**Background**

Builders of machines and small robots need a compact motor for axes that must not drop or drift when the power fails. The product is a 750 W AC servo motor with an 80 mm flange, a holding brake and an absolute encoder. A separate 220 V drive feeds it and holds the fuses, overload guard and stop circuit.

**Goals**

- Give 2.4 N m continuously at 3000 rpm and 7.2 N m at peak, in 40 °C air, on a 250 x 250 x 6 mm aluminium plate.
- Hold at least 3 N m with the power off. Release on 24 V DC, also when hot and 10% low.
- Keep count of turns and angle through a power cut.
- Carry 335 N radially, 20.5 mm ahead of the mounting face, and 167.5 N axially.
- Let the power and brake leads be changed without opening the motor's housings.

**Constraints**

- Mounting: 80 mm square, pilot 70 h7 and 3 mm high, four M6 screws on a 90 mm circle, put in from behind.
- Shaft: 19 h6, ending 35 mm from the mounting face, key 6 x 6 x 25 to DIN 6885, M6 end thread 15 mm deep.
- Run-out of the mounting face to the shaft: 0.08 mm at most (IEC 60072, normal class).
- Length behind the mounting face: 190 mm at most. Outlets on one side only, within 60 mm of the axis. The other sides stay within the 80 mm square.
- Mass: 4 kg at most.
- Body sealed to IP65.
- Three leads of at least 200 mm, ending in the drive cables' connectors: M16 four-pole for power, M16 seven-pole for the encoder, M13 two-pole for the brake.
- Volume: 20,000 a year.

The designer's answer:

**What the axis asks for**

750 W at 3000 rpm is 750 / 314 = 2.4 N m. The radial load acts 33 mm ahead of the front bearing's middle. With 111.5 mm between bearings, the front one carries 335 x 144.5 / 111.5 = 434 N and the rear one 99 N. Heat is the other hard case: the losses come to an estimated 100 W, and they leave through a small frame.

**Decisions**

1. **Brake between stator and rear bearing.** One wall of the brake housing then carries the brake, the bearing and the encoder's spring. With the brake behind the bearing, its 30 mm would push the encoder's seat from 5.5 to about 35 mm beyond that bearing, where shaft run-out grows. The price is a longer bearing span.

2. **A cast flange on an extruded barrel.** A 75 mm stator in an 80 mm square leaves 2.55 mm of wall at the flats. A one-piece casting needs draft: 0.8° over 62 mm takes 0.87 mm of that wall. An extrusion has none. So the stator housing is 6063-T6, and the flange, brake housing and encoder cover are die-cast A380. In steel, the flange and barrel alone would add about 0.8 kg and exceed the 4 kg limit.

3. **Twelve coils, ten poles.** Each tooth carries its own coil of 44 turns of 0.8 mm wire. A distributed winding crosses over itself at the stack's ends and costs length. These heads stand 3.7 mm out of the 40 mm stack at the bore and 6.1 mm at the rim. Rated torque asks for a shear of 2 x 2400 / (π x 45.2² x 40) = 0.019 MPa in the air gap. At 4.8 A the wire carries 9.5 A/mm², so epoxy joins the rear coil heads to the housing wall.

4. **Surface magnets in two rows.** Twelve slots and ten poles cog every 360 / 60 = 6°, so the rows are staggered by half of that, 3°. At 3000 rpm a 4.6 g magnet pulls outward with about 9 N. Glue and a 0.2 mm glass wrap hold it and leave 0.4 mm of running clearance. A drilled stainless ring at each end takes the balancing.

5. **Rear bearing fixed, front bearing floating.** Aluminium outgrows steel by about 0.1 mm over the bearing span at an 80 K rise. With the front bearing fixed, that shift would appear at the encoder. So the 6202 at the rear is fixed, and the 6204 in front slides against a wave washer of 70 N. At 434 N and a catalogue rating of 12.7 kN, the 6204 lasts (12.7 / 0.434)³ = 25,000 million turns, over 100,000 h. The rear 6202 sets the life when the full axial load acts, with the washer's 70 N on top: its equivalent load is about 0.56 x 99 + 1.7 x 238 = 460 N, and (7.8 / 0.46)³ = 4,900 million turns are 27,000 h. The C45 shaft bends at about 15 MPa beside the front bearing; tripled for the notch of its relief groove, that is 45 MPa against a fatigue strength of about 250.

6. **Two friction faces.** Six springs of 41 N, two faces, friction 0.3 and a mean radius of 23 mm give 3.4 N m. One face would give 1.7 and miss the target. Twice the spring force would mend that, but 492 N is more than the estimated 390 N that the coil pulls when hot and at 21.6 V. The phenolic disc slides on a hexagon hub with 0.1 mm of play.

7. **Encoder on a taper.** A bought 46 mm multi-turn unit sits on a 9 mm 1:10 taper, drawn on by an M4 screw. A stainless leaf spring stops its body from turning and yields to run-out.

8. **Plugs that go in through the wall.** Keyed sockets for power and brake lie behind holes in the housings, and their plugs stand 1.5 to 1.8 mm out where fingers grip them. Either lead changes once its outlet box is off. The encoder's seven cores pass a rubber-lined hole to a plug on the encoder itself, so its cover must come off. The four power poles are U, V, W and earth, which leaves none for a winding sensor. The earth core is the longest, so it comes taut last.

9. **Joints that seal without setting the length.** Housings meet metal to metal. Each spigot carries a 1.5 mm O-ring squeezed to 1.17 mm. The outlet boxes stand on hard feet, so only a narrow gasket bead is squeezed. Four M4 x 75 tie screws reach 7.8 mm into the flange. Peak torque at their 42.5 mm radius is 170 N, which at a friction of 0.15 needs 280 N of clamp per screw.

**Making 20,000 a year**

- Castings: 0.5 mm of stock on most machined faces and 0.8 mm at the cover's joint; seats turned, then painted with the seats masked.
- Laminations: stamped from 0.5 mm M400-50A, 80 per stator and 80 per rotor, phosphated and bonded.
- Shaft: turned, keyways milled, seats ground.
- Brake: body turned and ground; plates blanked and ground; spacers cold-headed and ground to 8 mm, since they set the gap.
- Outlet boxes, insulators and shaft cap: injection moulded. Gaskets: pressed NBR.
- Bought: bearings, seals, encoder, magnets, wire, connectors, glands, screws.

**Assembly and service**

The front bearing (47 mm) and the brake (66 mm) are both larger than the stator's 45.2 mm bore. That fixes the order.

1. Wind the stator, solder on its board, shrink the housing over it at 160 °C, and pot.
2. Build and balance the rotor; press on the brake hub and front bearing.
3. Stand the shaft's drive end on an anvil, lower the stator over the rotor, and slide on the closed brake.
4. Press on the rear bearing by its inner ring. The anvil takes the force, so none passes the front bearing's balls.
5. Fit the circlip and brake housing; tighten the brake's screws.
6. Lower this cartridge into the flange; tighten the tie screws crosswise.
7. Fit the encoder, its plug and the cover; then the leads, boxes, lip seal, key and cap.

The potted stator is changed together with its housing.

**Check against the brief**

| Target | Verdict |
|---|---|
| 2.4 and 7.2 N m | To be tested: estimates are 2.45 N m at 4.8 A and 7.27 at 15 A, with almost no margin |
| Continuous duty at 40 °C | To be tested: winding about 120 °C; encoder up to 103 °C against its limit of 105 |
| Hold 3 N m | To be tested: 3.4 N m if friction is at least 0.3 |
| Release at 24 V less 10%, hot | To be tested: estimated 390 N against 246 N of springs |
| Position kept through a power cut | Open: the buyer must confirm that the drive's side supplies the encoder's 3.6 V battery lines |
| 335 N radial, 167.5 N axial | Met for strength: 45 MPa against about 250; the pull case below is open |
| Leads changed from outside | Met for power and brake |
| Mounting and shaft interfaces | Met: pilot 69.97 to 70.00 mm and 3 high, 6.6 mm holes on 90; shaft 18.987 to 19.000 mm and 35 long, key 6 x 6 x 25, M6 thread 15 deep |
| Run-out 0.08 mm | To be tested: estimate 0.07 |
| Length 190 mm | Met: 171 |
| Outlets within 60 mm, body within 80 square | Met: about 54 from the axis; 80 square |
| 4 kg | To be weighed: about 3.3 |
| IP65 | To be tested |
| Leads and connectors | Met: the shortest lead is over 200 mm |
| 20,000 a year | Not shown yet: the processes suit it, but cycle times for winding, potting and assembly must be worked out |

Trade-offs and open points:

- A forward pull above 70 N shifts the shaft by about 0.15 mm, plus the bearing's own play, until the bearing meets the brake. If the buyer's machine can't allow that, a shim must take up the gap.
- The stator's fit is 0.06 to 0.17 mm tight, and an 80 K rise takes about 0.066. The loosest pair then relies on the resin, so the sheets' smallest diameter must rise from 74.97 mm until the fit stays tight when hot. It also needs a hot torque test.
- The closed brake has about 1° of backlash; I have to ask the buyer whether the axes allow it.
- As the disc wears, the gap grows. Beyond about 0.27 mm a hot coil may not release; the motor could then burn the lining, and the axis would drop at the next power cut. Before the motor goes on sale, a test of wear per stop from full speed must set when the brake is exchanged, and the drive must refuse to run up while the brake drags, which isn't confirmed yet.
- With no winding sensor, overload protection rests on the drive.

design.py (build123d, millimetres) builds the pieces and their assembly, and ends with product, the parts list, where each made piece names the folder of its shop programs. Its other words: bodies: what moves as one, the first standing still; joins: how the copies of a body hold; joints: a tree, each at 0 in the pose drawn; after: joints that move first; stops: copies that meet at the end of a range; springs: their two ends; cables: drawn only; order: each copy with the way it comes from, and how far; show: about six seconds of the product at work; stands: false if it is held, hung or bolted down; mounted: what a wall, door or bench holds; in_place: wound, tied or threaded where it sits; yearly: how many are made in a year; spec: the ratings, loads, sizes and flows of such a product; drives: what moves each axis; tools: tool points with their payload; tolerances: datums, sizes and fits that matter, by piece. Part 1 of 3:

FILE: design.py
"""AC servo motor, 80 mm flange, 750 W, with holding brake and absolute encoder.

The motor's own frame: z runs along the shaft from the mounting face to the rear, the outlet boxes stand on -x.
Turned outlines are lists of (diameter, z) or (diameter, z, corner radius).
"""
from math import atan2, cos, hypot, radians, sin, sqrt, tan

from build123d import *


# ---- Mounting face: 80 mm servo frame, pilot 70 h7, four M6 clearance holes on a 90 circle
FRAME = 80
HALF = FRAME / 2
CORNER_D = 106
BOLT_CIRCLE = 90
BOLT_HOLE = 6.6
PILOT_D = 69.98
PILOT_H = 3
PLATE_T = 8
FACE_CHAMFER = 0.7
CORNER_R = 2
FACE_GROOVE = (47, 62)

# ---- Stations along the axis
FLANGE_END = 20
HOUSING_END = 82
LUG_END = 86
BRAKE_END = 130
COVER_FLANGE_END = 135
BODY_END = 171

# ---- Section of the body
CHANNEL = 26.5  # from the axis to the walls of the corner channels
CHANNEL_R = 5
EDGE = 2
TIE_AT = (36, 22.5)
COVER_SCREW_AT = TIE_AT[::-1]
POCKET_AT = (31.7, 17.5)  # inner corner of the channels behind the tie screws
POCKET_R = 4.5
CUP_D = 73.5
CUP_R = 3.5
PAD_W = 33
PAD_END = 170.5
PAD_BLEND = 3
CUP_BLEND = 0.8
CUP_WALL = 2.5
DRAFT = 0.8
STOCK = 0.5  # cast on where a face is machined
COVER_STOCK = 0.8  # holds the cover's gate
THROUGH = 9  # reaches through any wall under a box
LEAD_IN = 0.4
ROOT_R = 0.4
CLEAR = {2.5: 2.9, 3: 3.4, 4: 4.5}
PITCH = {2.5: 0.45, 3: 0.5, 4: 0.7, 6: 1, 8: 1, 10: 1}

# ---- Spigots and their O-rings
STATOR_D = 75
SHRINK = 0.1  # the housing goes on at 160 C; at 110 C it is still 0.02 tight and holds 60 N m
HOUSING_BORE = STATOR_D - SHRINK
SHOULDER_BORE = 70  # behind the stack: the stator stops on it, and the wall takes blind screw holes
EXTRUDED_BORE = SHOULDER_BORE - 0.8
SEAT_RELIEF = (HOUSING_BORE + 0.5, 1.6)  # diameter, width
TIE_BORE = 4.8
COVER_BORE = CUP_D - 2 * CUP_WALL
SPIGOT_PLAY = 0.05
SPIGOT_L = 5  # 2.6 of plain land centres it before its O-ring is squeezed
SPIGOT_BORE = 69.8
CORD = 1.5
GROOVE_W = 2
GROOVE_DEPTH = 1.17
GROOVE_AT = GROOVE_W / 2  # from the joint face to the middle of the groove
SPIGOT_LAND = (GROOVE_W + SPIGOT_L) / 2  # from the joint face to the middle of the land
MOUTH = (0.35, 0.6)  # the lead-in of a spigot's socket: across, along
TIE_TAP = 10
LOCK_WASHER = {3: (3.1, 5.6, 1), 4: (4.1, 7, 1.2)}  # DIN 7980
COVER_TAP = 8.5

# ---- Cores that keep the castings' corners thin
CORE_PIN = (5.6, 4.4)  # at its mouth, at its tip
CORE_PIN_AT = (22.2, 35.5)
CORE_PIN_L = (17, 30)  # in the front flange, in the brake housing
CRESCENT = (37, 3, 13)  # radius, width, depth
CRESCENT_ARCS = [(12, 9), (53, 24)]  # from, sweep

# ---- Bearings and shaft seal
FRONT_BEARING = (20, 47, 14)  # 6204
REAR_BEARING = (15, 35, 11)  # 6202
SEAL = (20, 35, 5)
SEAL_Z = -2.5
WAVE = (39, 46, 0.5)
WAVE_Z = 4
WAVE_H = 1.5
FRONT_BEARING_Z = WAVE_Z + WAVE_H
COLLAR_Z = FRONT_BEARING_Z + FRONT_BEARING[2]
FRONT_HUB = (54, 19)  # diameter, end
FRONT_OPENING = 27
WALL_Z = 115
WALL_T = 4
REAR_BEARING_Z = 118.5
REAR_SHOULDER_Z = REAR_BEARING_Z + REAR_BEARING[2]
REAR_HUB = (42.5, 131.5)
REAR_OPENING = 30
REAR_ROOM_D = 63
SHAFT_CLIP = (14.3, 1.1, 1)  # DIN 471 15

# ---- Stator: 12 teeth
TEETH = 12
SHEET = 0.5
STACK = 40
STACK_Z = 25.5
STACK_END = STACK_Z + STACK
SHEETS = round(STACK / SHEET)
STATOR_BORE = 45.2
TOOTH_W = 5.6
TIP_BACK = 23.6
SLOT_FLOOR = 33.3
SLOT_OPENING = 2.4
SLOT_R = 0.3
HALF_PITCH = 180 / TEETH  # the stator stands turned by this, so that a slot lies under the outlet
RIM_NOTCH = 1.6  # behind one tooth: it clocks the sheets when they are stacked, and the stator on the shrinking fixture
LINER = 0.25
LINER_PLAY = 0.05
CUFF = 0.6  # the liners stand out of the stack, and locate the insulators between them
INSULATOR_DRAFT = 0.5
SADDLE_H = 1.2
SADDLE_R = 0.6
CHEEK_T = 0.9
CHEEK_W = (9, 7)  # at the tooth's tip, at its root
CHEEK_H = (4.2, 6.2)
COIL_SPAN = (TIP_BACK + LINER + LINER_PLAY, SLOT_FLOOR - LINER - LINER_PLAY)
COIL_INSIDE = TOOTH_W + 2 * (LINER + LINER_PLAY)
COIL_BUILD = 2.5  # at the tooth's tip; a lane of 1.5 stays free for the winding needle
WIRE = 0.8
TURNS = 44  # in layers of 10, 10, 10, 8, 5 and 1; copper fills 45% of the slot
COIL_END_AT = (27.3, 32)  # along the tooth
BOARD_Z = STACK_END + CHEEK_H[1]
BOARD = (41, 69, 1.6)
COIL_END_HOLE = 1.1
PHASE_HOLE = 1.4
PHASE_TAIL = (1.2, 0.8)  # diameter, length under the board
LINK_R = 22.4  # of the board's ring tracks
PHASE_AT = [(-COIL_END_AT[0], -3.5), (-LINK_R, 0), (-COIL_END_AT[0], 3.5)]  # U, V, W
POTTING_BORE = STATOR_BORE + 0.1
FRONT_HEAD = (68.8, 4.8, 7.1)  # of the resin: outside, height at its bore and at its rim
RESIN_COVER = (1, 2.4)  # over the board's inner edge, over its top

# ---- Keyed connectors behind the wall holes: width, height, length, depth of the mouth
PHASE_SOCKET = (12, 5.2, 13, 6)
COIL_SOCKET = (6, 4.8, 8, 4)
SOCKET_WALL = 0.8
PHASE_MOUTH_R, COIL_MOUTH_R = 34.2, 33  # from the axis
PLUG_TAIL_R = 41.5  # both plugs stand out of the wall, where fingers grip them
PHASE_Z = BOARD_Z + BOARD[2] + PHASE_SOCKET[1] / 2
WINDOW = (12.5, 5.5)  # in the stator housing; a notch in the brake housing's spigot continues it

# ---- Rotor: 10 poles in two staggered rows
POLES = 10
CORE_D = 37
MAGNET_T = 3.5
MAGNET_EDGE = 1.4
MAGNET_L = STACK / 2 - 0.4  # each row lies against its balance ring and stays clear of the other row's ribs
MAGNET_ARC = 32.5
STAGGER = 3
RIB = (0.9, 0.6)
TAB = (4, 1.5)
WRAP_T = 0.2
RING = (42, 2)
RING_HOLES = (10, 3, 33)  # count, diameter, circle
PRESS = 0.03

# ---- Shaft: 19 h6 x 35 with a DIN 6885 key and an M6 centre thread
SHAFT_D = 18.99
SHAFT_L = 35
SHOULDER_Z = -PILOT_H - 1.5  # a hub stops here, clear of the pilot
KEY = (6, 25)
KEYWAY_W = 5.97  # P9
KEY_Z = -20.5
KEY_FLOOR = 15.5
KEY_ANGLE = -70
END_TAP = (6, 15)
SEAT_FIT = 0.01  # m5
COLLAR_D = 27
CORE_SEAT = 24
CORE_BORE = CORE_SEAT + 0.04
CORE_SEAT_END = STACK_END + RING[1] + 1
NECK_D = 23
HUB_SEAT = 20
BACK_D = 19.4
RELIEF = (2, 0.25)  # width and depth of the grinding reliefs
RING_RELIEF = 0.8
TAPER = (9, 135, 146)  # large diameter, from, to; 1:10
TAPER_SMALL = TAPER[0] - (TAPER[2] - TAPER[1]) / 10
TAIL_Z = 133
TAIL_TAP = (4, 10.5)
END_CENTRE, TAIL_CENTRE = 7.5, 5.2  # 60 degree centres

# ---- Shaft cap
CAP_WALL = 1.3
CAP_MOUTH_Z = -5
CAP_VENT = (1, 11)  # diameter, from the axis toward the key
CAP_GRIP = (0.15, 3)  # how far its gripping ring is tight on each side, over what length

# ---- Brake: 6 springs x 41 N x 2 faces x 0.3 x 23 mm = 3.4 N m; hot and at 21.6 V its coil pulls 390 N, or 300 N across 0.25
BRAKE_D = 64
BRAKE_BORE = 21
BRAKE_H = 19
POLE_Z = WALL_Z - BRAKE_H
BEARING_ROOM = 0.15  # the brake seats before its pilot meets the rear bearing; the wave washer keeps that on its shoulder
BRAKE_PILOT = (REAR_BEARING[1] - 0.05, REAR_BEARING_Z - WALL_Z - BEARING_ROOM)  # its end stops the outer ring when the shaft is pulled
PILOT_RECESS = (REAR_OPENING, 1)  # clears the inner ring and the seal
COIL_GROOVE = (33, 48, 14.5)
BRAKE_GAP = 0.2
ARMATURE_T = 3.8  # 4 mm strip, ground on both faces
ARMATURE_BORE = 22
DISC = (50, 4)  # faced on both sides, since it sets the gap
DISC_BAND = 0.02  # plus or minus, on that thickness
LINING_BORE = 42
LINING_R = (LINING_BORE + DISC[0]) / 4
DISC_WEB = 0.5  # under each lining
DISC_BOSS = (39.5, 3.5)  # stands through the end plate, so that the hub's flats bear over 4.5
DISC_LEAD_IN = 0.8
DISC_CORNER_R = 1.5
END_PLATE_D = 66
END_PLATE = (41, 2.8)  # bore, thickness
ARMATURE_Z = POLE_Z - BRAKE_GAP - ARMATURE_T
DISC_Z = ARMATURE_Z - DISC[1]
END_PLATE_Z = DISC_Z - END_PLATE[1]
SPACER = (5, 3.2, POLE_Z - DISC_Z)
SPACER_CIRCLE = 56
SPACER_TAP = 6.5
NOTCH_W = 5.15
SPRING_CIRCLE = 56
SPRINGS = 6
SPRING_ANGLE = 30
SPRING = (5.5, 1, 8, 15.1)  # outside, wire, active coils, free length
SPRING_POCKET = (5.8, 12)
SPRING_FITTED = SPRING_POCKET[1] + BRAKE_GAP
MOUNT_CIRCLE = 54
MOUNT_ANGLE = 105
MOUNT_TAP = 7.5
HUB = (30, 14)  # across flats, length
HUB_D = 34  # over the hexagon's corners and the collar
HUB_COLLAR = 6  # stays round ahead of the disc: the hub is held on it while its flats are milled
HUB_NOSE = (29, 1.5)  # end diameter and length of its lead-in
HUB_Z = ARMATURE_Z - 0.7 - HUB[1]
HUB_KEY_L = 12
HUB_KEYWAY = 12.8
HUB_KEYWAY_W = 6.03
HUB_PLAY = 0.1
SOCKET_SLOT = COIL_SOCKET[0] + 0.1  # through the outer pole, open to its face

# ---- Encoder
ENCODER_D = 46
ENCODER_Z = 136
# each pair of the leaf spring's legs yields along its own axis: 100 and 220 N/mm across the shaft, 5 N/mm along it, 450 N m/rad about it
LEAF_Z = 133.5
LEAF = (32, 42, 0.3)
LEAF_ANGLE = 65  # the posts back onto cored stretches of the wall
LEAF_BEND = 4 * LEAF[2]
LEG_W = 10
LEG_CORNER = 3
LEG_ROOT = 0.5
EAR_R = 22.7  # to the inside of the legs that go down to the housing
EAR_DROP = 4.5
EAR_CIRCLE = 55
EAR_TIP = 30.2
EAR_TAP = 7
EAR_Z = LEAF_Z - EAR_DROP
POST_W = 8
LEG_R = ENCODER_D / 2 + 0.5  # to the pads on the encoder, which take the legs that go up
LEG_HOLE_H = 9
LEG_H = LEG_HOLE_H + 3
LEG_TAP = 6
CODE_DISC_Z = 151
ENCODER_SCREW_Z = 153
ENCODER_BOARD_Z = 155.5
ENCODER_BOARD_T = 1.6
HEADER = (-16, 5, 13, 3.6)  # x of its mouth, depth, width, height
LOOP_R = 27  # the cores' half turn round the encoder lets the cover come 70 off before they are unplugged

# ---- Outlet boxes, in their own frame: x to the rear from the screws, z up from the housing
BOX_H = 14
GASKET_T = 0.8
BEAD = (0.45, 0.9, 0.25)  # from the box's room, width, height: only this is squeezed, by about 90 N in all
GASKET_HOLE = 2.8
# a foot outboard of each screw stands on the housing; the signal boxes' feet reach to the rear edge, against the bead's push under the nose
POWER_FOOT, SIGNAL_FOOT = (-2, 2), (-2, 4.9)  # from, to
FOOT_W = 2.2
BOX_WASHER = (2.7, 5, 0.5)  # DIN 433: 15 MPa on the plastic at 0.1 N m
POWER_TAP, SIGNAL_TAP = 3.8, 4.8  # blind, so that no water follows a screw inside
BOX_RUN_OUT = 1.6  # pitches
BOX_WALL = 1.8
BOX_DRAFT = 1
GLAND_WALL = 4
GLAND_TAP = GLAND_WALL + 2.5
GLAND_H = 7.2
GLAND_L = 12
POWER_BOX_Z = 73
BRAKE_BOX_Z = 108
ENCODER_BOX_Z = 163
POWER_OUTLINE = [(9, 13, 1.5), (-7.5, 13, 1.5), (-11.5, 7, 1.5)]
POWER_SCREW = 10.5
POWER_BOSS = 7.4  # from the middle to the screw bosses inside
POWER_SEAT = 10.5
POWER_THREAD = 10
EARTH_AT = (-4.3, 0)
EARTH_ANGLE = 228
STAR_WASHER = (3.2, 6, 0.4)  # DIN 6798 A
COLLAR_WALL = 0.9  # of the signal gaskets' collars, which line the wire holes
COLLAR_L = 6.2
SIGNAL_REAR = 5.5
SIGNAL_HALF = 13
SIGNAL_KNEE = -3.5
SIGNAL_FRONT = -15
SIGNAL_SLANT = 30
SIGNAL_OUTLINE = [(SIGNAL_REAR, SIGNAL_HALF, 1), (SIGNAL_KNEE, SIGNAL_HALF, 1),
                  (SIGNAL_FRONT, SIGNAL_HALF - (SIGNAL_KNEE - SIGNAL_FRONT) * tan(radians(SIGNAL_SLANT)), 1)]
SIGNAL_ROOM = [(3.7, -5.4, 0.8), (3.7, 5.4, 0.8), (-2.5, 5.4, 2), (-4.1, 8.1, 0.6), (-13.2, 2.8, 0.8),
               (-13.2, -5.3, 0.8), (-5.2, -10, 0.8), (-2.5, -5.4, 2)]
SIGNAL_SCREW = 10
SIGNAL_SEAT = 5.5
SIGNAL_THREAD = 8
SIGNAL_GLAND_ALONG = 7.4
SIGNAL_HOLE = (-4, 8)  # x, diameter
SCREW_RECESS = 6
RECESS_WALL = 1.1
SIGNAL_LIP = 0.5

# ---- Bands of the fits: under and over the diameter as drawn
PILOT_BAND = (-0.01, 0.02)  # 70 h7
SHAFT_BAND = (-0.003, 0.01)  # 19 h6
FRONT_SEAT_BAND = (-0.02, 0.005)  # 47 H7
REAR_SEAT_BAND = (-0.01, 0.006)  # 35 H6
SPIGOT_BAND = (0, 0.03)  # on both spigots that carry a bearing
HOUSING_BAND = (-0.01, 0.01)
STATOR_BAND = (-0.03, 0.06)  # the rim grows as its die wears
CORE_SEAT_BAND = (0, 0.013)  # keeps the balance rings tight when they are hot
CORE_BORE_BAND = (-0.025, 0.035)
HUB_SEAT_BAND = (-0.002, 0.011)  # 20 r6

# ---- Labels
LABEL_T = 0.1
NAMEPLATE = (22, 42, 32)  # along, across, station
BRAKE_LABEL = (31, 21, 108.5, 4)  # along, across, station, off centre
WARNING = (32, 6)  # side, off centre

# ---- Leads and plugs, in the product's frame
POWER_LEAD, ENCODER_LEAD, BRAKE_LEAD = 6, 5, 4.5
POWER_CORE = 1.6
POWER_PLUG = ((-83, 90, 36), (-81, 139, 52))  # tail, aim
ENCODER_PLUG = ((-91, 62, 38), (-106, 105, 62))
BRAKE_PLUG = ((-68, 110, 17), (-64, 152, 19))
LARGE_PLUG = (16, 51)  # thread, length
SMALL_PLUG = (13, 43)
POWER_PIN, SIGNAL_PIN = 1.6, 1
PIN_L = (8, 6.5)  # in the plug's body, standing free
POWER_ROUTE = [(-53, 36, 40), (-66, 29, 35), (-76, 34, 25), (-80, 48, 18), (-75, 63, 11), (-70, 78, 6), (-71, 94, 4), (-81, 106, 4), (-96, 106, 5),
               (-106, 95, 8), (-104, 79, 13), (-96, 66, 19), (-88, 52, 22), (-85, 36, 22), (-84, 19, 27), (-83, 3, 30), (-86, -11, 25), (-92, -13, 13),
               (-95, -2, 4), (-94, 15, 4), (-90, 30, 10), (-87, 46, 15), (-85, 62, 19), (-84, 75, 28)]
ENCODER_ROUTE = [(-47, 136, 9), (-50, 121, 5), (-53, 105, 5), (-59, 91, 9), (-66, 77, 14), (-73, 63, 19), (-79, 49, 24), (-82, 34, 29), (-81, 19, 36),
                 (-81, 5, 44), (-86, -10, 45), (-96, -15, 35), (-101, -7, 23), (-98, 6, 14), (-94, 22, 13), (-93, 37, 18), (-90, 49, 28)]
BRAKE_ROUTE = [(-51, 82, 11), (-61, 68, 11), (-72, 55, 11), (-80, 41, 13), (-85, 27, 18), (-87, 12, 21), (-93, 1, 15), (-101, 5, 5), (-100, 20, 3),
               (-92, 34, 6), (-84, 48, 9), (-81, 64, 11), (-76, 79, 13), (-71, 94, 15)]
TIE_LOOP = (-84, 46, 17, 11, 12.5)  # middle and half axes of the twist tie
TIE_ENDS = [[(-97, 43, 11), (-98, 38, 12), (-97, 30, 15), (-95, 23, 18)], [(-97, 49, 22), (-102, 50, 21), (-104, 50, 15), (-100, 47, 11), (-98, 44, 15), (-101, 44, 20), (-105, 46, 19)]]

UP = (Align.CENTER, Align.CENTER, Align.MIN)
DOWN = (Align.CENTER, Align.CENTER, Align.MAX)
MOTOR = Location((0, 0, HALF), (-90, 0, 0))
ROTOR = MOTOR * Rot(0, 0, KEY_ANGLE)
CAST_FACE = HOUSING_END - STOCK


# ---------------------------------------------------------------- sketches and places that several pieces share
def outline(points, plane=Plane.XY):
    """A closed outline through (x, y) or (x, y, corner radius)."""
    area = sum(a[0] * b[1] - b[0] * a[1] for a, b in zip(points, points[1:] + points[:1]))
    with BuildSketch(plane) as sketch:
        Polygon(*[p[:2] for p in (points if area > 0 else points[::-1])], align=None)
        for x, y, radius in [p for p in points if len(p) == 3]:
            fillet(sketch.vertices().sort_by_distance((x, y, 0))[0], radius)
    return sketch.sketch


def drafted(section, height, angle):
    """The section drawn out along z; its sides lean in by the angle, or out if that is negative."""
    way = 1 if height > 0 else -1
    with BuildPart() as prism:
        extrude(section, amount=abs(height), dir=(0, 0, way))
        sides = prism.faces().filter_by(lambda face: face.bounding_box().size.Z > abs(height) / 2)
        draft(sides, Plane(origin=section.face().center(), z_dir=(0, 0, way)), angle)
    return prism.part


def turned(points):
    """The half section of a turned outline."""
    return outline([(p[0] / 2, *p[1:]) for p in points], Plane.XZ)


def both_sides(points):
    return points + [(p[0], -p[1], *p[2:]) for p in points[::-1]]


def four(at):
    return [(sx * at[0], sy * at[1]) for sx, sy in ((1, 1), (-1, 1), (-1, -1), (1, -1))]


def polar(circle, count, start=0):
    return [(circle / 2 * cos(radians(start + k * 360 / count)), circle / 2 * sin(radians(start + k * 360 / count))) for k in range(count)]


def lean(depth, angle=DRAFT):
    return depth * tan(radians(angle))


def drilled(thread, depth, run_out=3):
    """Depth of the hole for a thread of that depth; the run-out is in pitches."""
    return depth + run_out * PITCH[thread]


def tapped(thread, depth, run_out):
    """Half section of a blind tapped hole that opens at z = 0 and runs toward -z."""
    core, floor = thread - PITCH[thread], -drilled(thread, depth, run_out)
    return turned([(0, 0), (thread, 0), (thread, -depth), (core, -depth), (core, floor), (0, floor - core / 2 * tan(radians(31)))])


def tapped_hole(thread, depth, run_out=3):
    with BuildPart() as hole:
        revolve(tapped(thread, depth, run_out), Axis.Z)
    return hole.part


def body_section(z, cast=False, pockets=False, inset=0):
    """The square with its four corner channels; the rear castings have round edges, the front flange and the extrusion chamfers."""
    half, wall = HALF - inset, CHANNEL - inset
    edge = (lambda x, y, a, b: [(x, y, EDGE - inset)]) if cast else (lambda x, y, a, b: [a, b])
    side = edge(half, wall, (half, wall - EDGE), (half - EDGE, wall))
    if pockets:
        x, y = POCKET_AT[0] - inset, POCKET_AT[1] - inset
        side = [(half, y, 1.5 - inset), (x, y, POCKET_R + inset), (x, wall, 1.1 - inset)]
    root = [(wall, wall, CHANNEL_R - cast + inset)]
    quarter = side + root + edge(wall, half, (wall, half - EDGE), (wall - EDGE, half))
    upper = quarter + [(-p[0], *p[1:]) for p in quarter[::-1]]
    return outline(both_sides(upper), Plane.XY.offset(z))


def side_plane(z, way=(-1, 0, 0), rise=0):
    """A plane on a flat side of the body at station z; behind the stator housing the sides lean in."""
    out, slope = Vector(way), tan(radians(DRAFT)) * (z > HOUSING_END)
    return Plane(origin=out * (HALF - (z - CAST_FACE) * slope) + Vector(0, 0, z), x_dir=Vector(0, 0, 1) - out * slope, z_dir=out + Vector(0, 0, slope)).offset(rise)


POWER_SIDE, BRAKE_SIDE, ENCODER_SIDE = (side_plane(z) for z in (POWER_BOX_Z, BRAKE_BOX_Z, ENCODER_BOX_Z))


def gland_plane(x, y, heading):
    """The seat of a gland on the drafted wall whose foot passes through x, y and which looks toward heading."""
    out = Vector(cos(radians(heading)), sin(radians(heading)))
    return Plane(origin=Vector(x, y, GLAND_H) - out * lean(GLAND_H - GASKET_T, BOX_DRAFT), x_dir=out.cross(Vector(0, 0, 1)), z_dir=out + Vector(0, 0, lean(1, BOX_DRAFT)))


POWER_GLAND = gland_plane(POWER_OUTLINE[2][0], 0, 180)
SIGNAL_GLAND = gland_plane(SIGNAL_KNEE - SIGNAL_GLAND_ALONG * cos(radians(SIGNAL_SLANT)), SIGNAL_HALF - SIGNAL_GLAND_ALONG * sin(radians(SIGNAL_SLANT)), 90 + SIGNAL_SLANT)
POWER_SCREWS = [(0, POWER_SCREW), (0, -POWER_SCREW)]
SIGNAL_SCREWS = [(0, SIGNAL_SCREW), (0, -SIGNAL_SCREW)]
BOLTS = polar(BOLT_CIRCLE, 4, 45)
MOUNTS = polar(MOUNT_CIRCLE, 3, MOUNT_ANGLE)
SPACERS = polar(SPACER_CIRCLE, 3)
SPRING_SEATS = polar(SPRING_CIRCLE, SPRINGS, SPRING_ANGLE)
EARS = polar(EAR_CIRCLE, 2, LEAF_ANGLE)
LEG_SEATS = [Location((0, 0, LEAF_Z + LEG_HOLE_H), (0, 0, LEAF_ANGLE + turn)) * Location((LEG_R, 0, 0), (0, 90, 0)) for turn in (90, 270)]
COIL_ENDS = [polar(2 * radius, TEETH, HALF_PITCH)[k] for k in range(TEETH) for radius in COIL_END_AT]
POWER_PINS, ENCODER_PINS, BRAKE_PINS = polar(7, 4, 45), [(0, 0)] + polar(6.4, 6), polar(4.4, 2)
BRAKE_LEAD_Z = BRAKE_BOX_Z + SIGNAL_HOLE[0]
PHASE_MOUTH, COIL_MOUTH = (Plane(origin=(-r, 0, z), x_dir=(0, 0, 1), z_dir=(-1, 0, 0)).location for r, z in ((PHASE_MOUTH_R, PHASE_Z), (COIL_MOUTH_R, BRAKE_LEAD_Z)))


def spigot(bore, face, way):
    """The turned outline of a spigot, from its end to the rim of the joint face; way is the side to which it stands."""
    d, end = bore - SPIGOT_PLAY, face + way * SPIGOT_L
    return [(d - 2 * LEAD_IN, end), (d, end - way * LEAD_IN), (d, face), (CORNER_D, face)]


def cast_spigot(diameter, face, way, length):
    """The same as cast: with stock all round, draft, and a radius at its root."""
    d, skin = diameter + 2 * STOCK, face + way * STOCK
    return [(d, face + way * length), (d + 0.2, skin, 0.6), (d + 1.5, skin), (d + 1.5, face), (0, face), (0, face + way * length)]


def spigot_waste(bore, face, way):
    points = spigot(bore, face, way)
    return turned(points + [(CORNER_D, points[0][1])])


def seal_groove(bore, face, way):
    middle = face + way * GROOVE_AT
    root = bore - 2 * GROOVE_DEPTH
    return turned([(root, middle - GROOVE_W / 2), (bore, middle - GROOVE_W / 2), (bore, middle + GROOVE_W / 2), (root, middle + GROOVE_W / 2)])


def mouth(bore, face, way):
    """The lead-in of the socket for a spigot, from the joint face inward."""
    return [(bore + 2 * MOUTH[0], face), (bore, face + way * MOUTH[1])]


def bore_waste(points):
    return turned([(0, points[0][1])] + points + [(0, points[-1][1])])


# ---------------------------------------------------------------- housings
FRONT_SEAT = [(FRONT_BEARING[1] + 1.02, FRONT_HUB[1]), (FRONT_BEARING[1] + 0.02, FRONT_HUB[1] - 0.8),
              (FRONT_BEARING[1] + 0.02, WAVE_Z, ROOT_R), (FRONT_OPENING, WAVE_Z)]
SEAL_SEAT = [(SEAL[1] + 1, -PILOT_H), (SEAL[1], -PILOT_H + 0.5), (SEAL[1], SEAL_Z + SEAL[2], ROOT_R), (FRONT_OPENING, SEAL_Z + SEAL[2])]
PILOT = [(PILOT_D - 2 * LEAD_IN, -PILOT_H), (PILOT_D, -PILOT_H + LEAD_IN), (PILOT_D, 0, ROOT_R), (CORNER_D + 2, 0)]


def flange_casting():
    end, floor = FLANGE_END + SPIGOT_L, WAVE_Z + STOCK
    with BuildPart() as casting:
        with BuildSketch(Plane.XY.offset(PLATE_T), mode=Mode.PRIVATE) as plate:
            Rectangle(FRAME, FRAME)
            Circle(CORNER_D / 2, mode=Mode.INTERSECT)
            fillet(plate.vertices(), CORNER_R)
        add(drafted(plate.sketch, -PLATE_T - STOCK, 1))
        chamfer(casting.faces().sort_by(Axis.Z)[0].edges(), FACE_CHAMFER + STOCK)
        add(drafted(body_section(PLATE_T), FLANGE_END + STOCK - PLATE_T, 1))
        revolve(turned(cast_spigot(PILOT_D, 0, -1, PILOT_H)), Axis.Z)
        revolve(turned(cast_spigot(HOUSING_BORE, FLANGE_END, 1, SPIGOT_L)), Axis.Z)
        inner, outer = FACE_GROOVE
        revolve(turned([(inner, -PILOT_H), (inner + 2, 0, 1), (outer - 2, 0, 1), (outer, -PILOT_H)]), Axis.Z, mode=Mode.SUBTRACT)
        revolve(turned([(0, -PILOT_H), (SEAL[1] - 2 * STOCK, -PILOT_H), (SEAL[1] - 1.6, SEAL_Z + SEAL[2] - STOCK, 0.8), (FRONT_OPENING, SEAL_Z + SEAL[2] - STOCK),
                        (FRONT_OPENING, floor), (FRONT_BEARING[1] - 2.2, floor, 1), (FRONT_BEARING[1] - 2 * STOCK, FRONT_HUB[1]), FRONT_HUB,
                        (FRONT_HUB[0] + 1.4, floor, 1.5), (SPIGOT_BORE - 1.6, floor, 1.5), (SPIGOT_BORE, end), (0, end)]), Axis.Z, mode=Mode.SUBTRACT)
        with Locations(*[(x, y, -STOCK) for x, y in BOLTS]):
            Cone(BOLT_HOLE / 2 - 0.3, BOLT_HOLE / 2 - 0.7, PLATE_T + STOCK, align=UP, mode=Mode.SUBTRACT)
        with Locations(*[(x, y, FLANGE_END + STOCK) for x, y in four(TIE_AT)]):
            Cone(1.25, 1.55, 14, align=DOWN, mode=Mode.SUBTRACT)
        with Locations(*[(x, y, FLANGE_END + STOCK) for x, y in four(CORE_PIN_AT)]):
            Cone(CORE_PIN[1] / 2, CORE_PIN[0] / 2, CORE_PIN_L[0], align=DOWN, mode=Mode.SUBTRACT)
    return casting.part


def make_front_flange():
    with BuildPart() as flange:
        add(flange_casting())
        revolve(turned(PILOT + [(CORNER_D + 2, -PILOT_H)]), Axis.Z, mode=Mode.SUBTRACT)
        revolve(spigot_waste(HOUSING_BORE, FLANGE_END, 1), Axis.Z, mode=Mode.SUBTRACT)
        revolve(seal_groove(HOUSING_BORE, FLANGE_END, 1), Axis.Z, mode=Mode.SUBTRACT)
        revolve(bore_waste(FRONT_SEAT), Axis.Z, mode=Mode.SUBTRACT)
        revolve(bore_waste(SEAL_SEAT), Axis.Z, mode=Mode.SUBTRACT)
        with Locations(*BOLTS):
            Cylinder(BOLT_HOLE / 2, PLATE_T, align=UP, mode=Mode.SUBTRACT)
        with Locations(*[(x, y, FLANGE_END) for x, y in four(TIE_AT)]):
            add(tapped_hole(4, TIE_TAP), mode=Mode.SUBTRACT)
    return flange.part


SOCKET_Z = HOUSING_END - SPIGOT_L - 0.5
STATOR_SEAT = [*mouth(HOUSING_BORE, FLANGE_END, 1), (HOUSING_BORE, STACK_END),
               (SHOULDER_BORE + 2 * LEAD_IN, STACK_END), (SHOULDER_BORE, STACK_END + LEAD_IN), (SHOULDER_BORE, SOCKET_Z)]
SPIGOT_SOCKET = [(HOUSING_BORE, SOCKET_Z), *mouth(HOUSING_BORE, HOUSING_END, -1)[::-1]]


def make_stator_housing():
    with BuildPart() as housing:
        extrude(body_section(FLANGE_END), amount=HOUSING_END - FLANGE_END)
        revolve(bore_waste(STATOR_SEAT + SPIGOT_SOCKET), Axis.Z, mode=Mode.SUBTRACT)
        with Locations((0, 0, STACK_END)):
            Cylinder(SEAT_RELIEF[0] / 2, SEAT_RELIEF[1], align=DOWN, mode=Mode.SUBTRACT)
        with Locations(*four(TIE_AT)):
            Cylinder(TIE_BORE / 2, HOUSING_END, align=UP, mode=Mode.SUBTRACT)
        with Locations(*[POWER_SIDE.location * Pos(x, y) for x, y in POWER_SCREWS]):
            add(tapped_hole(2.5, POWER_TAP, BOX_RUN_OUT), mode=Mode.SUBTRACT)
        with BuildSketch(POWER_SIDE):
            with Locations(EARTH_AT):
                Circle(3 / 2)
            with Locations((PHASE_Z - POWER_BOX_Z, 0)):
                SlotOverall(*WINDOW, rotation=90)
        extrude(amount=-THROUGH, mode=Mode.SUBTRACT)
    return housing.part


REAR_SEAT = [(BRAKE_D + 1, WALL_Z - STOCK), (BRAKE_D + 1, WALL_Z, ROOT_R), (REAR_BEARING[1] + 0.81, WALL_Z), (REAR_BEARING[1] + 0.01, WALL_Z + LEAD_IN),
             (REAR_BEARING[1] + 0.01, REAR_SHOULDER_Z, ROOT_R), (REAR_OPENING, REAR_SHOULDER_Z)]


def brake_housing_casting():
    front, rear, floor, back = HOUSING_END - SPIGOT_L, BRAKE_END + SPIGOT_L, WALL_Z - STOCK, WALL_Z + WALL_T
    with BuildPart() as casting:
        add(drafted(body_section(CAST_FACE, cast=True, pockets=True), BRAKE_END + STOCK - CAST_FACE, DRAFT))
        add(drafted(body_section(CAST_FACE, cast=True), LUG_END - CAST_FACE, DRAFT))
        revolve(turned(cast_spigot(HOUSING_BORE, HOUSING_END, -1, SPIGOT_L)), Axis.Z)
        revolve(turned(cast_spigot(COVER_BORE, BRAKE_END, 1, SPIGOT_L)), Axis.Z)
        revolve(turned([(0, front), (SPIGOT_BORE, front), (SPIGOT_BORE - 1.8, floor, 1.2), (REAR_BEARING[1] - 2 * STOCK, floor),
                        (REAR_BEARING[1] - 2.2, REAR_SHOULDER_Z - STOCK, 0.8), (REAR_OPENING, REAR_SHOULDER_Z - STOCK), (REAR_OPENING, REAR_HUB[1]), REAR_HUB,
                        (REAR_HUB[0] + 1.2, back, 1), (REAR_ROOM_D - 1.4, back, 0.8), (REAR_ROOM_D, rear), (0, rear)]), Axis.Z, mode=Mode.SUBTRACT)
        notch = both_sides([(-HALF, WINDOW[0] / 2), (-HALF / 2, WINDOW[0] / 2)])
        add(drafted(outline(notch, Plane.XY.offset(front)), PHASE_Z + WINDOW[1] / 2 - front, 10), mode=Mode.SUBTRACT)
        with PolarLocations(0, 2, LEAF_ANGLE):
            post = both_sides([(EAR_CIRCLE / 2 - 3.3, POST_W / 2, 2), (REAR_ROOM_D / 2 + 1, POST_W / 2)])
            add(drafted(outline(post, Plane.XY.offset(EAR_Z)), back - 1 - EAR_Z, -2))
        with Locations(*[(x, y, BRAKE_END + STOCK) for x, y in four(COVER_SCREW_AT)]):
            Cone(0.9, 1.15, 5, align=DOWN, mode=Mode.SUBTRACT)
        with Locations(*[(x, y, CAST_FACE) for x, y in four(CORE_PIN_AT)]):
            Cone(CORE_PIN[0] / 2, CORE_PIN[1] / 2, CORE_PIN_L[1], align=UP, mode=Mode.SUBTRACT)
        radius, width, depth = CRESCENT
        for angle, sweep in [(turn + way * start, way * sweep) for start, sweep in CRESCENT_ARCS for turn in (0, 180) for way in (1, -1)]:
            with BuildSketch(Plane.XY.offset(BRAKE_END + STOCK), mode=Mode.PRIVATE) as crescent:
                with BuildLine(mode=Mode.PRIVATE) as middle:
                    CenterArc((0, 0), radius, angle, sweep)
                SlotArc(middle.edge(), width)
            add(drafted(crescent.sketch, -depth, 1.5), mode=Mode.SUBTRACT)
    return casting.part


def make_brake_housing():
    with BuildPart() as housing:
        add(brake_housing_casting())
        for bore, face, way in ((HOUSING_BORE, HOUSING_END, -1), (COVER_BORE, BRAKE_END, 1)):
            revolve(spigot_waste(bore, face, way), Axis.Z, mode=Mode.SUBTRACT)
            revolve(seal_groove(bore, face, way), Axis.Z, mode=Mode.SUBTRACT)
        revolve(bore_waste(REAR_SEAT), Axis.Z, mode=Mode.SUBTRACT)
        with Locations(*four(TIE_AT)):
            Cylinder(CLEAR[4] / 2, LUG_END, align=UP, mode=Mode.SUBTRACT)
        with Locations(*MOUNTS):
            Cylinder(CLEAR[3] / 2, WALL_Z + WALL_T, align=UP, mode=Mode.SUBTRACT)
        with Locations(*[(x, y, BRAKE_END) for x, y in four(COVER_SCREW_AT)]):
            add(tapped_hole(3, COVER_TAP), mode=Mode.SUBTRACT)
        with Locations(*[(x, y, EAR_Z) for x, y in EARS]):
            add(tapped_hole(3, EAR_TAP), mode=Mode.SUBTRACT)
        add(outlet_holes(BRAKE_SIDE), mode=Mode.SUBTRACT)
    return housing.part


def outlet_holes(side):
    """The wire hole under a signal box, and its two blind threads."""
    with BuildPart() as holes:
        with Locations(side.location * Pos(SIGNAL_HOLE[0], 0)):
            Cylinder(SIGNAL_HOLE[1] / 2, THROUGH, align=DOWN)
        with Locations(*[side.location * Pos(x, y) for x, y in SIGNAL_SCREWS]):
            add(tapped_hole(2.5, SIGNAL_TAP, BOX_RUN_OUT))
    return holes.part


COVER_SEAT = [*mouth(COVER_BORE, BRAKE_END, 1), (COVER_BORE, BRAKE_END + SPIGOT_L + 0.6), (COVER_BORE - 2, BRAKE_END + SPIGOT_L + 1.6)]


def cover_casting():
    face, roof = BRAKE_END - COVER_STOCK, BODY_END - CUP_WALL
    pad, foot = HALF - lean(COVER_FLANGE_END - CAST_FACE), sqrt(CUP_D ** 2 - PAD_W ** 2) / 2
    plate = body_section(face, cast=True, pockets=True, inset=lean(face - CAST_FACE))
    side = [(-HALF / 2, PAD_W / 2 + 5), (4 - foot, PAD_W / 2 + 5), (-foot, PAD_W / 2, PAD_BLEND), (-pad, PAD_W / 2, 2)]  # its flanks sweep out into the cup
    with BuildPart() as casting:
        add(drafted(outline(both_sides(side), Plane.XY.offset(COVER_FLANGE_END)), PAD_END - COVER_FLANGE_END, DRAFT))
        fillet(casting.faces().sort_by(Axis.Z)[-1].edges(), 1)
        add(drafted(plate, COVER_FLANGE_END - face, DRAFT))
        with BuildPart():
            revolve(turned([(0, BRAKE_END), (FRAME, BRAKE_END), (FRAME, COVER_FLANGE_END), (CUP_D, COVER_FLANGE_END, CUP_BLEND),
                            (CUP_D - 2 * lean(BODY_END - COVER_FLANGE_END), BODY_END, CUP_R), (0, BODY_END)]), Axis.Z)
            add(drafted(plate, BODY_END + 1 - face, DRAFT), mode=Mode.INTERSECT)
        revolve(turned([(0, face), (COVER_BORE - 0.6, face), (COVER_BORE - 2.4, roof, 1.5), (0, roof)]), Axis.Z, mode=Mode.SUBTRACT)
    return casting.part


def make_encoder_cover():
    with BuildPart() as cover:
        add(cover_casting())
        split(bisect_by=Plane.XY.offset(BRAKE_END))
        revolve(bore_waste(COVER_SEAT), Axis.Z, mode=Mode.SUBTRACT)
        with Locations(*four(COVER_SCREW_AT)):
            Cylinder(CLEAR[3] / 2, COVER_FLANGE_END, align=UP, mode=Mode.SUBTRACT)
        add(outlet_holes(ENCODER_SIDE), mode=Mode.SUBTRACT)
    return cover.part


# ---------------------------------------------------------------- stator
def slot_points(inset=0):
    """One slot, lying on +x, as (x, y, corner radius); it opens into the bore. inset draws its walls in."""
    c, s = cos(radians(HALF_PITCH)), sin(radians(HALF_PITCH))
    flank = lambda along, off: (along * c + off * s, along * s - off * c)
    floor, tip, tooth = SLOT_FLOOR - inset, TIP_BACK + inset, TOOTH_W / 2 + inset
    lip = (tip - SLOT_OPENING / 2 * s) / c
    side = [(*flank(floor, tooth), SLOT_R - inset), (*flank(tip, tooth), SLOT_R - inset), (lip, SLOT_OPENING / 2), (STATOR_BORE / 2 - 1, SLOT_OPENING / 2)]
    return [(floor / c, 0)] + both_sides(side)


def stator_outline():
    with BuildSketch() as sketch:
        Circle(STATOR_D / 2)
        with Locations((0, STATOR_D / 2)):
            Circle(RIM_NOTCH / 2, mode=Mode.SUBTRACT)
    return sketch.sketch


def make_stator_lamination():
    with BuildPart() as lamination:
        with BuildSketch():
            add(stator_outline())
            Circle(STATOR_BORE / 2, mode=Mode.SUBTRACT)
            with PolarLocations(0, TEETH, HALF_PITCH):
                add(outline(slot_points()), mode=Mode.SUBTRACT)
        extrude(amount=SHEET)
    return lamination.part


def make_slot_liner():
    """Insulating paper, folded to the slot as it is fed in; centred on the stack."""
    with BuildPart() as liner:
        with BuildSketch():
            add(outline(slot_points()))
            add(outline(slot_points(LINER)), mode=Mode.SUBTRACT)
        extrude(amount=STACK / 2 + CUFF, both=True)
    return liner.part


def make_tooth_insulator():
    """The saddle for a coil's head, between two cheeks: the tooth lies on +x, the stack ends at z = 0."""
    half = TOOTH_W / 2
    with BuildPart() as insulator:
        extrude(outline([(-half, 0), (half, 0), (half, SADDLE_H, SADDLE_R), (-half, SADDLE_H, SADDLE_R)], Plane.YZ.offset(TIP_BACK - CHEEK_T / 2)), amount=SLOT_FLOOR - TIP_BACK + CHEEK_T)
        for start, width, height in zip((TIP_BACK - CHEEK_T, SLOT_FLOOR), CHEEK_W, CHEEK_H):
            add(drafted(outline(both_sides([(start, width / 2), (start + CHEEK_T, width / 2)])), height, INSULATOR_DRAFT))
    return insulator.part


def make_coil():
    """The winding of one tooth, centred on the stack, with its two ends rising through the board; the turns are one solid"""
    length = STACK + 2 * SADDLE_H
    with BuildPart() as coil:
        with BuildSketch(Plane.YZ.offset(COIL_SPAN[0])):
            RectangleRounded(COIL_INSIDE + 2 * COIL_BUILD, length + 2 * COIL_BUILD, SADDLE_R + COIL_BUILD)
        extrude(amount=COIL_SPAN[1] - COIL_SPAN[0], taper=-HALF_PITCH)
        with Locations(*[(x, 0, STACK / 2 + 2) for x in COIL_END_AT]):
            Cylinder(WIRE / 2, CHEEK_H[1] - 2 + BOARD[2] + 0.6, align=UP)
        with BuildSketch(Plane.YZ):
            RectangleRounded(COIL_INSIDE, length, SADDLE_R)
        extrude(amount=HALF, mode=Mode.SUBTRACT)
    return coil.part


def make_stator_potting():
    """Poured in the housing: it fills the slots, joins the rear coil heads to the wall, and buries the board with all its joints."""
    rim, low, high = FRONT_HEAD
    top, eye = BOARD_Z + BOARD[2] + RESIN_COVER[1], BOARD[0] - 2 * RESIN_COVER[0]
    with BuildPart() as potting:
        revolve(turned([(POTTING_BORE + 1, STACK_Z - low), (rim, STACK_Z - high), (BOARD[1], STACK_Z), (SHOULDER_BORE, STACK_Z), (SHOULDER_BORE, top), (eye, top),
                        (eye, BOARD_Z - 2), (POTTING_BORE, BOARD_Z - 2), (POTTING_BORE, STACK_Z - low + 0.5)]), Axis.Z)
        with Locations(Location((0, 0, STACK_Z + STACK / 2), (0, 0, HALF_PITCH))):
            add(extrude(make_stator_lamination().faces().sort_by(Axis.Z)[0], amount=STACK / 2, both=True, mode=Mode.PRIVATE), mode=Mode.SUBTRACT)
            with PolarLocations(0, TEETH, HALF_PITCH):
                add(make_slot_liner(), mode=Mode.SUBTRACT)
            with PolarLocations(0, TEETH):
                add(make_coil(), mode=Mode.SUBTRACT)
                with Locations(Pos(0, 0, STACK / 2), Location((0, 0, -STACK / 2), (180, 0, 0))):
                    add(make_tooth_insulator(), mode=Mode.SUBTRACT)
        with Locations((0, 0, BOARD_Z)):
            add(make_tube(*BOARD), mode=Mode.SUBTRACT)
        with Locations(PHASE_MOUTH):
            add(make_phase_socket(), mode=Mode.SUBTRACT)
            Box(PHASE_SOCKET[1], PHASE_SOCKET[0], 2 * PHASE_SOCKET[3], mode=Mode.SUBTRACT)  # a dummy plug keeps the mouth open and shuts the window
    return potting.part


def plug_section(size, play=0):
    """The mouth of a socket, with one corner filled as its key."""
    width, height = (side - 2 * SOCKET_WALL - play for side in size[:2])
    return outline([(-height / 2, -width / 2, 1.2), (height / 2, -width / 2, 1.2), (height / 2, width / 2 - 1.2), (height / 2 - 1.2, width / 2), (-height / 2, width / 2, 1.2)])


def make_socket(size):
    """Its mouth lies on z = 0 and looks toward +z; the contacts are left out"""
    width, height, length, depth = size
    with BuildPart() as socket:
        Box(height, width, length, align=DOWN)
        extrude(plug_section(size), amount=-depth, mode=Mode.SUBTRACT)
    return socket.part


def make_core_plug(size, mouth_r):
    with BuildPart() as plug:
        extrude(plug_section(size, 0.05), amount=PLUG_TAIL_R - mouth_r)
        extrude(plug_section(size, 0.05), amount=-size[3])
        chamfer(plug.faces().sort_by(Axis.Z)[0].edges(), 0.3)
    return plug.part


def make_phase_socket():
    """Its three tails pass through the board."""
    with BuildPart() as socket:
        add(make_socket(PHASE_SOCKET))
        with Locations(*[Location((-PHASE_SOCKET[1] / 2, y, -x - PHASE_MOUTH_R), (0, -90, 0)) for x, y in PHASE_AT]):
            Cylinder(PHASE_TAIL[0] / 2, BOARD[2] + PHASE_TAIL[1], align=UP)
    return socket.part

def make_connection_board():
    with BuildPart() as board:
        with BuildSketch():
            Circle(BOARD[1] / 2)
            Circle(BOARD[0] / 2, mode=Mode.SUBTRACT)
            with Locations(*COIL_ENDS):
                Circle(COIL_END_HOLE / 2, mode=Mode.SUBTRACT)
            with Locations(*PHASE_AT):
                Circle(PHASE_HOLE / 2, mode=Mode.SUBTRACT)
        extrude(amount=BOARD[2])
    return board.part


# ---------------------------------------------------------------- rotor
FRONT_JOURNAL, REAR_JOURNAL = FRONT_BEARING[0] + SEAT_FIT, REAR_BEARING[0] + SEAT_FIT
RING_Z = STACK_Z - RING[1]
HUB_SEAT_END = HUB_Z + HUB[1] + 1


def shaft_front(grind=0):
    """The drive end from its tip to the collar; grind is the stock left on the ground diameters."""
    end, journal = SHAFT_D + grind, FRONT_JOURNAL + grind
    return [(SHAFT_D - 2, -SHAFT_L), (end, 1 - SHAFT_L + grind / 2), (end, SHOULDER_Z - grind / 2), (journal - 0.2, SHOULDER_Z - grind / 2), (journal, SHOULDER_Z + 0.3), (journal, COLLAR_Z),
            (COLLAR_D - 0.6, COLLAR_Z), (COLLAR_D, COLLAR_Z + 0.3), (COLLAR_D, RING_Z)]


def shaft_rear(grind=0):
    """The rear part from the encoder's taper to the collar."""
    journal, hub, core = REAR_JOURNAL + grind, HUB_SEAT + PRESS + grind, CORE_SEAT + grind
    return [(TAPER_SMALL + grind, TAPER[2]), (TAPER[0] + grind, TAPER[1]), (TAPER[0] + grind, TAIL_Z), (REAR_JOURNAL - 1, TAIL_Z), (journal, TAIL_Z - 0.8),
            (journal, REAR_BEARING_Z), (BACK_D, REAR_BEARING_Z), (BACK_D, HUB_SEAT_END + 1), (hub, HUB_SEAT_END - 1.6 * grind), (hub, HUB_Z),
            (NECK_D, HUB_Z), (NECK_D, CORE_SEAT_END + 1.5), (core, CORE_SEAT_END - 1.5 * grind), (core, RING_Z), (COLLAR_D, RING_Z)]


SHAFT_GROOVES = [(FRONT_JOURNAL - 2 * RELIEF[1], COLLAR_Z - RELIEF[0], RELIEF[0]), (REAR_JOURNAL - 2 * RELIEF[1], REAR_BEARING_Z, RELIEF[0]),
                 (SHAFT_CLIP[0], REAR_SHOULDER_Z, SHAFT_CLIP[1]), (TAPER[0] - 2 * RELIEF[1], TAIL_Z, RELIEF[0]),
                 (HUB_SEAT - 2 * RELIEF[1], HUB_Z, RELIEF[0]), (CORE_SEAT - 2 * RELIEF[1], RING_Z, RING_RELIEF)]  # root, from, width
KEYWAYS = [(KEY_Z, KEY[1], KEYWAY_W, KEY_FLOOR - SHAFT_D / 2), (HUB_Z + HUB[1] / 2, HUB_KEY_L, KEYWAY_W, HUB_SEAT / 2 - 3.5),
           ((RING_Z + HUB_Z + 2.25) / 2, HUB_Z + 2.25 - RING_Z, TAB[0] + 0.1, CORE_SEAT / 2 - TAB[1] - 0.2)]  # middle, length, width, floor


def make_shaft():
    with BuildPart() as shaft:
        revolve(turned([(0, -SHAFT_L)] + shaft_front() + shaft_rear()[-2::-1] + [(0, TAPER[2])]), Axis.Z)
        for root, start, width in SHAFT_GROOVES:
            revolve(turned([(root, start), (COLLAR_D, start), (COLLAR_D, start + width), (root, start + width)]), Axis.Z, mode=Mode.SUBTRACT)
        for end, (thread, depth), centre in ((Location((0, 0, -SHAFT_L), (180, 0, 0)), END_TAP, END_CENTRE), (Pos(0, 0, TAPER[2]), TAIL_TAP, TAIL_CENTRE)):
            with Locations(end):
                add(tapped_hole(thread, depth), mode=Mode.SUBTRACT)
                Cone(0, centre / 2, centre / 2 / tan(radians(30)), align=DOWN, mode=Mode.SUBTRACT)
        for middle, length, width, floor in KEYWAYS:
            with BuildSketch(Plane.YZ.offset(floor)):
                with Locations((0, middle)):
                    SlotOverall(length, width, rotation=90)
            extrude(amount=COLLAR_D, mode=Mode.SUBTRACT)
    return shaft.part


def rotor_outline():
    with BuildSketch() as sketch:
        Circle(CORE_D / 2)
        with PolarLocations(CORE_D / 2, POLES, (STAGGER + 360 / POLES) / 2):
            Rectangle(2 * RIB[1], RIB[0])
    return sketch.sketch


def rotor_bore():
    with BuildSketch() as sketch:
        Circle(CORE_BORE / 2)
        with Locations((CORE_SEAT / 2, 0)):
            RectangleRounded(2 * TAB[1], TAB[0], SLOT_R, mode=Mode.SUBTRACT)
    return sketch.sketch


def make_rotor_lamination():
    """Its tab stands half the stagger off a pole, so the second row is the first turned over."""
    with BuildPart() as lamination:
        with BuildSketch():
            add(rotor_outline())
            add(rotor_bore(), mode=Mode.SUBTRACT)
        extrude(amount=SHEET)
    return lamination.part


def make_magnet():
    at = lambda r, way: (r * cos(radians(MAGNET_ARC / 2)), way * r * sin(radians(MAGNET_ARC / 2)))
    seat = CORE_D / 2
    with BuildPart() as magnet:
        with BuildSketch():
            with BuildLine():
                ThreePointArc(at(seat, -1), (seat, 0), at(seat, 1))
                ThreePointArc(at(seat + MAGNET_EDGE, -1), (seat + MAGNET_T, 0), at(seat + MAGNET_EDGE, 1))
                for way in (-1, 1):
                    Line(at(seat, way), at(seat + MAGNET_EDGE, way))
            make_face()
        extrude(amount=MAGNET_L, dir=(0, 0, 1))
    return magnet.part


def make_tube(inside, outside, length):
    with BuildPart() as tube:
        with BuildSketch():
            Circle(outside / 2)
            Circle(inside / 2, mode=Mode.SUBTRACT)
        extrude(amount=length)
    return tube.part


def make_magnet_wrap():
    return make_tube(CORE_D + 2 * MAGNET_T, CORE_D + 2 * MAGNET_T + 2 * WRAP_T, STACK)


def make_balance_ring():
    with BuildPart() as ring:
        with BuildSketch():
            Circle(RING[0] / 2)
            Circle((CORE_SEAT - PRESS) / 2, mode=Mode.SUBTRACT)
            with Locations(*polar(RING_HOLES[2], RING_HOLES[0])):
                Circle(RING_HOLES[1] / 2, mode=Mode.SUBTRACT)
        extrude(amount=RING[1])
        chamfer(ring.faces().sort_by(Axis.Z)[0].inner_wires().sort_by(SortBy.LENGTH)[-1].edges(), LEAD_IN)
    return ring.part


def make_key(length=KEY[1], jack=True):
    """DIN 6885 form A, lying on the floor of its keyway at x = 0."""
    with BuildPart() as key:
        with BuildSketch(Plane.YZ):
            SlotOverall(length, KEY[0], rotation=90)
            if jack:
                Circle(3 / 2, mode=Mode.SUBTRACT)
        extrude(amount=KEY[0])
        chamfer(key.faces().sort_by(Axis.X)[-1].outer_wire().edges(), 0.3)
    return key.part


def cap_section(z, grow):
    """The shaft end with its key, grown all round."""
    with BuildSketch(Plane.XY.offset(z)) as sketch:
        Circle(SHAFT_D / 2 + grow)
        with Locations((KEY_FLOOR + KEY[0] - SHAFT_D / 2 + grow, 0)):
            RectangleRounded(SHAFT_D / 2, KEY[0] + 2 * grow, max(grow - 0.4, 0.4), align=(Align.MAX, Align.CENTER))
    return sketch.sketch


def make_shaft_cap():
    depth = SHAFT_L + CAP_MOUTH_Z
    with BuildPart() as cap:
        add(drafted(cap_section(CAP_MOUTH_Z, CAP_WALL + 0.35), -depth - CAP_WALL, 0.6))
        fillet(cap.faces().sort_by(Axis.Z)[0].edges(), 0.8)
        add(drafted(cap_section(CAP_MOUTH_Z, 0.45), CAP_GRIP[1] - depth, 0.6), mode=Mode.SUBTRACT)
        add(drafted(cap_section(CAP_GRIP[1] - SHAFT_L, -CAP_GRIP[0]), -CAP_GRIP[1], 0.6), mode=Mode.SUBTRACT)
        with Locations((CAP_VENT[1], 0, -SHAFT_L)):
            Cylinder(CAP_VENT[0] / 2, CAP_WALL, align=DOWN, mode=Mode.SUBTRACT)
    return cap.part


# ---------------------------------------------------------------- brake
BRAKE_BACK = [(BRAKE_PILOT[0] - 0.6, WALL_Z + BRAKE_PILOT[1]), (BRAKE_PILOT[0], WALL_Z + BRAKE_PILOT[1] - 0.3), (BRAKE_PILOT[0], WALL_Z, ROOT_R),
              (BRAKE_D - 1, WALL_Z), (BRAKE_D, WALL_Z - 0.5)]
GROOVE_FLOOR = POLE_Z + COIL_GROOVE[2]
BACK_RECESS = [(PILOT_RECESS[0], BRAKE_BACK[0][1]), (PILOT_RECESS[0] - 2 * PILOT_RECESS[1], BRAKE_BACK[0][1] - PILOT_RECESS[1]), (BRAKE_BORE, BRAKE_BACK[0][1] - PILOT_RECESS[1])]
SLOT_END = BRAKE_LEAD_Z + COIL_SOCKET[1] / 2
COIL_D = (COIL_GROOVE[0] + 1.2, COIL_GROOVE[1] - 1.2)


def socket_slot(start):
    """The slot in the outer pole, from the station start to its floor."""
    with BuildPart() as slot:
        with Locations((-sum(COIL_GROOVE[:2]) / 4, 0, start)):
            Box(BRAKE_D / 2, SOCKET_SLOT, SLOT_END - start, align=(Align.MAX, Align.CENTER, Align.MIN))
    return slot.part


def make_brake_body():
    with BuildPart() as body:
        revolve(turned([(BRAKE_BORE, POLE_Z)] + BACK_RECESS[::-1] + BRAKE_BACK + [(BRAKE_D, POLE_Z + 0.3), (BRAKE_D - 0.6, POLE_Z)]), Axis.Z)
        revolve(turned([(COIL_GROOVE[0], POLE_Z), (COIL_GROOVE[0], GROOVE_FLOOR), (COIL_GROOVE[1], GROOVE_FLOOR), (COIL_GROOVE[1], POLE_Z)]), Axis.Z, mode=Mode.SUBTRACT)
        with Locations(*[(x, y, POLE_Z) for x, y in SPRING_SEATS]):
            Cylinder(SPRING_POCKET[0] / 2, SPRING_POCKET[1], align=UP, mode=Mode.SUBTRACT)
        with Locations(*[Location((x, y, POLE_Z), (180, 0, 0)) for x, y in SPACERS]):
            add(tapped_hole(3, SPACER_TAP), mode=Mode.SUBTRACT)
        with Locations(*[(x, y, WALL_Z) for x, y in MOUNTS]):
            add(tapped_hole(3, MOUNT_TAP), mode=Mode.SUBTRACT)
        add(socket_slot(POLE_Z), mode=Mode.SUBTRACT)
    return body.part


def make_brake_coil():
    return make_tube(*COIL_D, COIL_GROOVE[2] - 2)


def make_coil_socket():
    """Its two tails end in tabs that lie on the coil's tape; the ends of the winding are soldered to them."""
    reach = COIL_MOUTH_R - COIL_D[1] / 2
    with BuildPart() as socket:
        add(make_socket(COIL_SOCKET))
        with Locations(*[(0, y, -reach) for y in (-1, 1)]):
            Box(4, 1.4, 0.3, align=UP)
            Cylinder(0.3, reach - COIL_SOCKET[2], align=UP)
    return socket.part


def make_coil_potting():
    """Fills the groove round the coil, and the slot round the socket, to 0.5 under the pole faces."""
    top = POLE_Z + 0.5
    with BuildPart() as potting:
        add(socket_slot(top))
        Cylinder(BRAKE_D / 2 - 0.5, WALL_Z, align=UP, mode=Mode.INTERSECT)
        with Locations((0, 0, top)):
            add(make_tube(*COIL_GROOVE[:2], GROOVE_FLOOR - top))
        with Locations((0, 0, POLE_Z + 2)):
            add(make_brake_coil(), mode=Mode.SUBTRACT)
        with Locations(COIL_MOUTH):
            add(make_coil_socket(), mode=Mode.SUBTRACT)
            Box(COIL_SOCKET[1], SOCKET_SLOT, COIL_SOCKET[2], align=DOWN, mode=Mode.SUBTRACT)
    return potting.part


def armature_outline():
    with BuildSketch() as sketch:
        Circle(BRAKE_D / 2)
        with PolarLocations(SPACER_CIRCLE / 2 + 5, 3):
            SlotCenterToCenter(10, NOTCH_W, mode=Mode.SUBTRACT)
        fillet(sketch.vertices().filter_by(lambda v: hypot(v.X, v.Y) > BRAKE_D / 2 - 0.01 and abs(v.Y) > 0.01), 1)
    return sketch.sketch


def make_armature():
    with BuildPart() as armature:
        with BuildSketch():
            add(armature_outline())
            Circle(ARMATURE_BORE / 2, mode=Mode.SUBTRACT)
        extrude(amount=ARMATURE_T)
    return armature.part


def disc_hole(z, grow=0):
    """The hexagon for the hub, with round corners."""
    with BuildSketch(Plane.XY.offset(z)) as sketch:
        RegularPolygon((HUB[0] + HUB_PLAY) / 2 + grow, 6, major_radius=False)
        fillet(sketch.vertices(), DISC_CORNER_R + grow)
    return sketch.sketch


def disc_pressing(stock):
    """stock is what it carries on each lining; its hole is drafted, and small by as much."""
    lining = [(LINING_BORE - 1, DISC_WEB), (LINING_BORE + 2 * stock, -stock), (DISC[0], -stock)]
    boss = [(0, -DISC_BOSS[1]), (DISC_BOSS[0] - 0.3, -DISC_BOSS[1]), (DISC_BOSS[0], DISC_WEB, 0.5)]
    with BuildPart() as disc:
        revolve(turned(boss + lining + [(d, DISC[1] - z) for d, z in lining[::-1]] + [(0, DISC[1] - DISC_WEB)]), Axis.Z)
        add(drafted(disc_hole(-DISC_BOSS[1], -stock), DISC_BOSS[1] + DISC[1], 1), mode=Mode.SUBTRACT)
        add(drafted(disc_hole(-DISC_BOSS[1], DISC_LEAD_IN), DISC_LEAD_IN + 0.5, 45), mode=Mode.SUBTRACT)
    return disc.part


def make_friction_disc():
    with BuildPart() as disc:
        add(disc_pressing(0))
        extrude(disc_hole(-DISC_BOSS[1]), amount=DISC_BOSS[1] + DISC[1], mode=Mode.SUBTRACT)
    return disc.part


def make_end_plate():
    with BuildPart() as plate:
        with BuildSketch():
            Circle(END_PLATE_D / 2)
            Circle(END_PLATE[0] / 2, mode=Mode.SUBTRACT)
            with Locations(*SPACERS):
                Circle(CLEAR[3] / 2, mode=Mode.SUBTRACT)
        extrude(amount=END_PLATE[1])
    return plate.part


def make_spacer():
    return make_tube(SPACER[1], SPACER[0], SPACER[2])


def make_brake_spring():
    return make_tube(SPRING[0] - 2 * SPRING[1], SPRING[0], SPRING_FITTED)
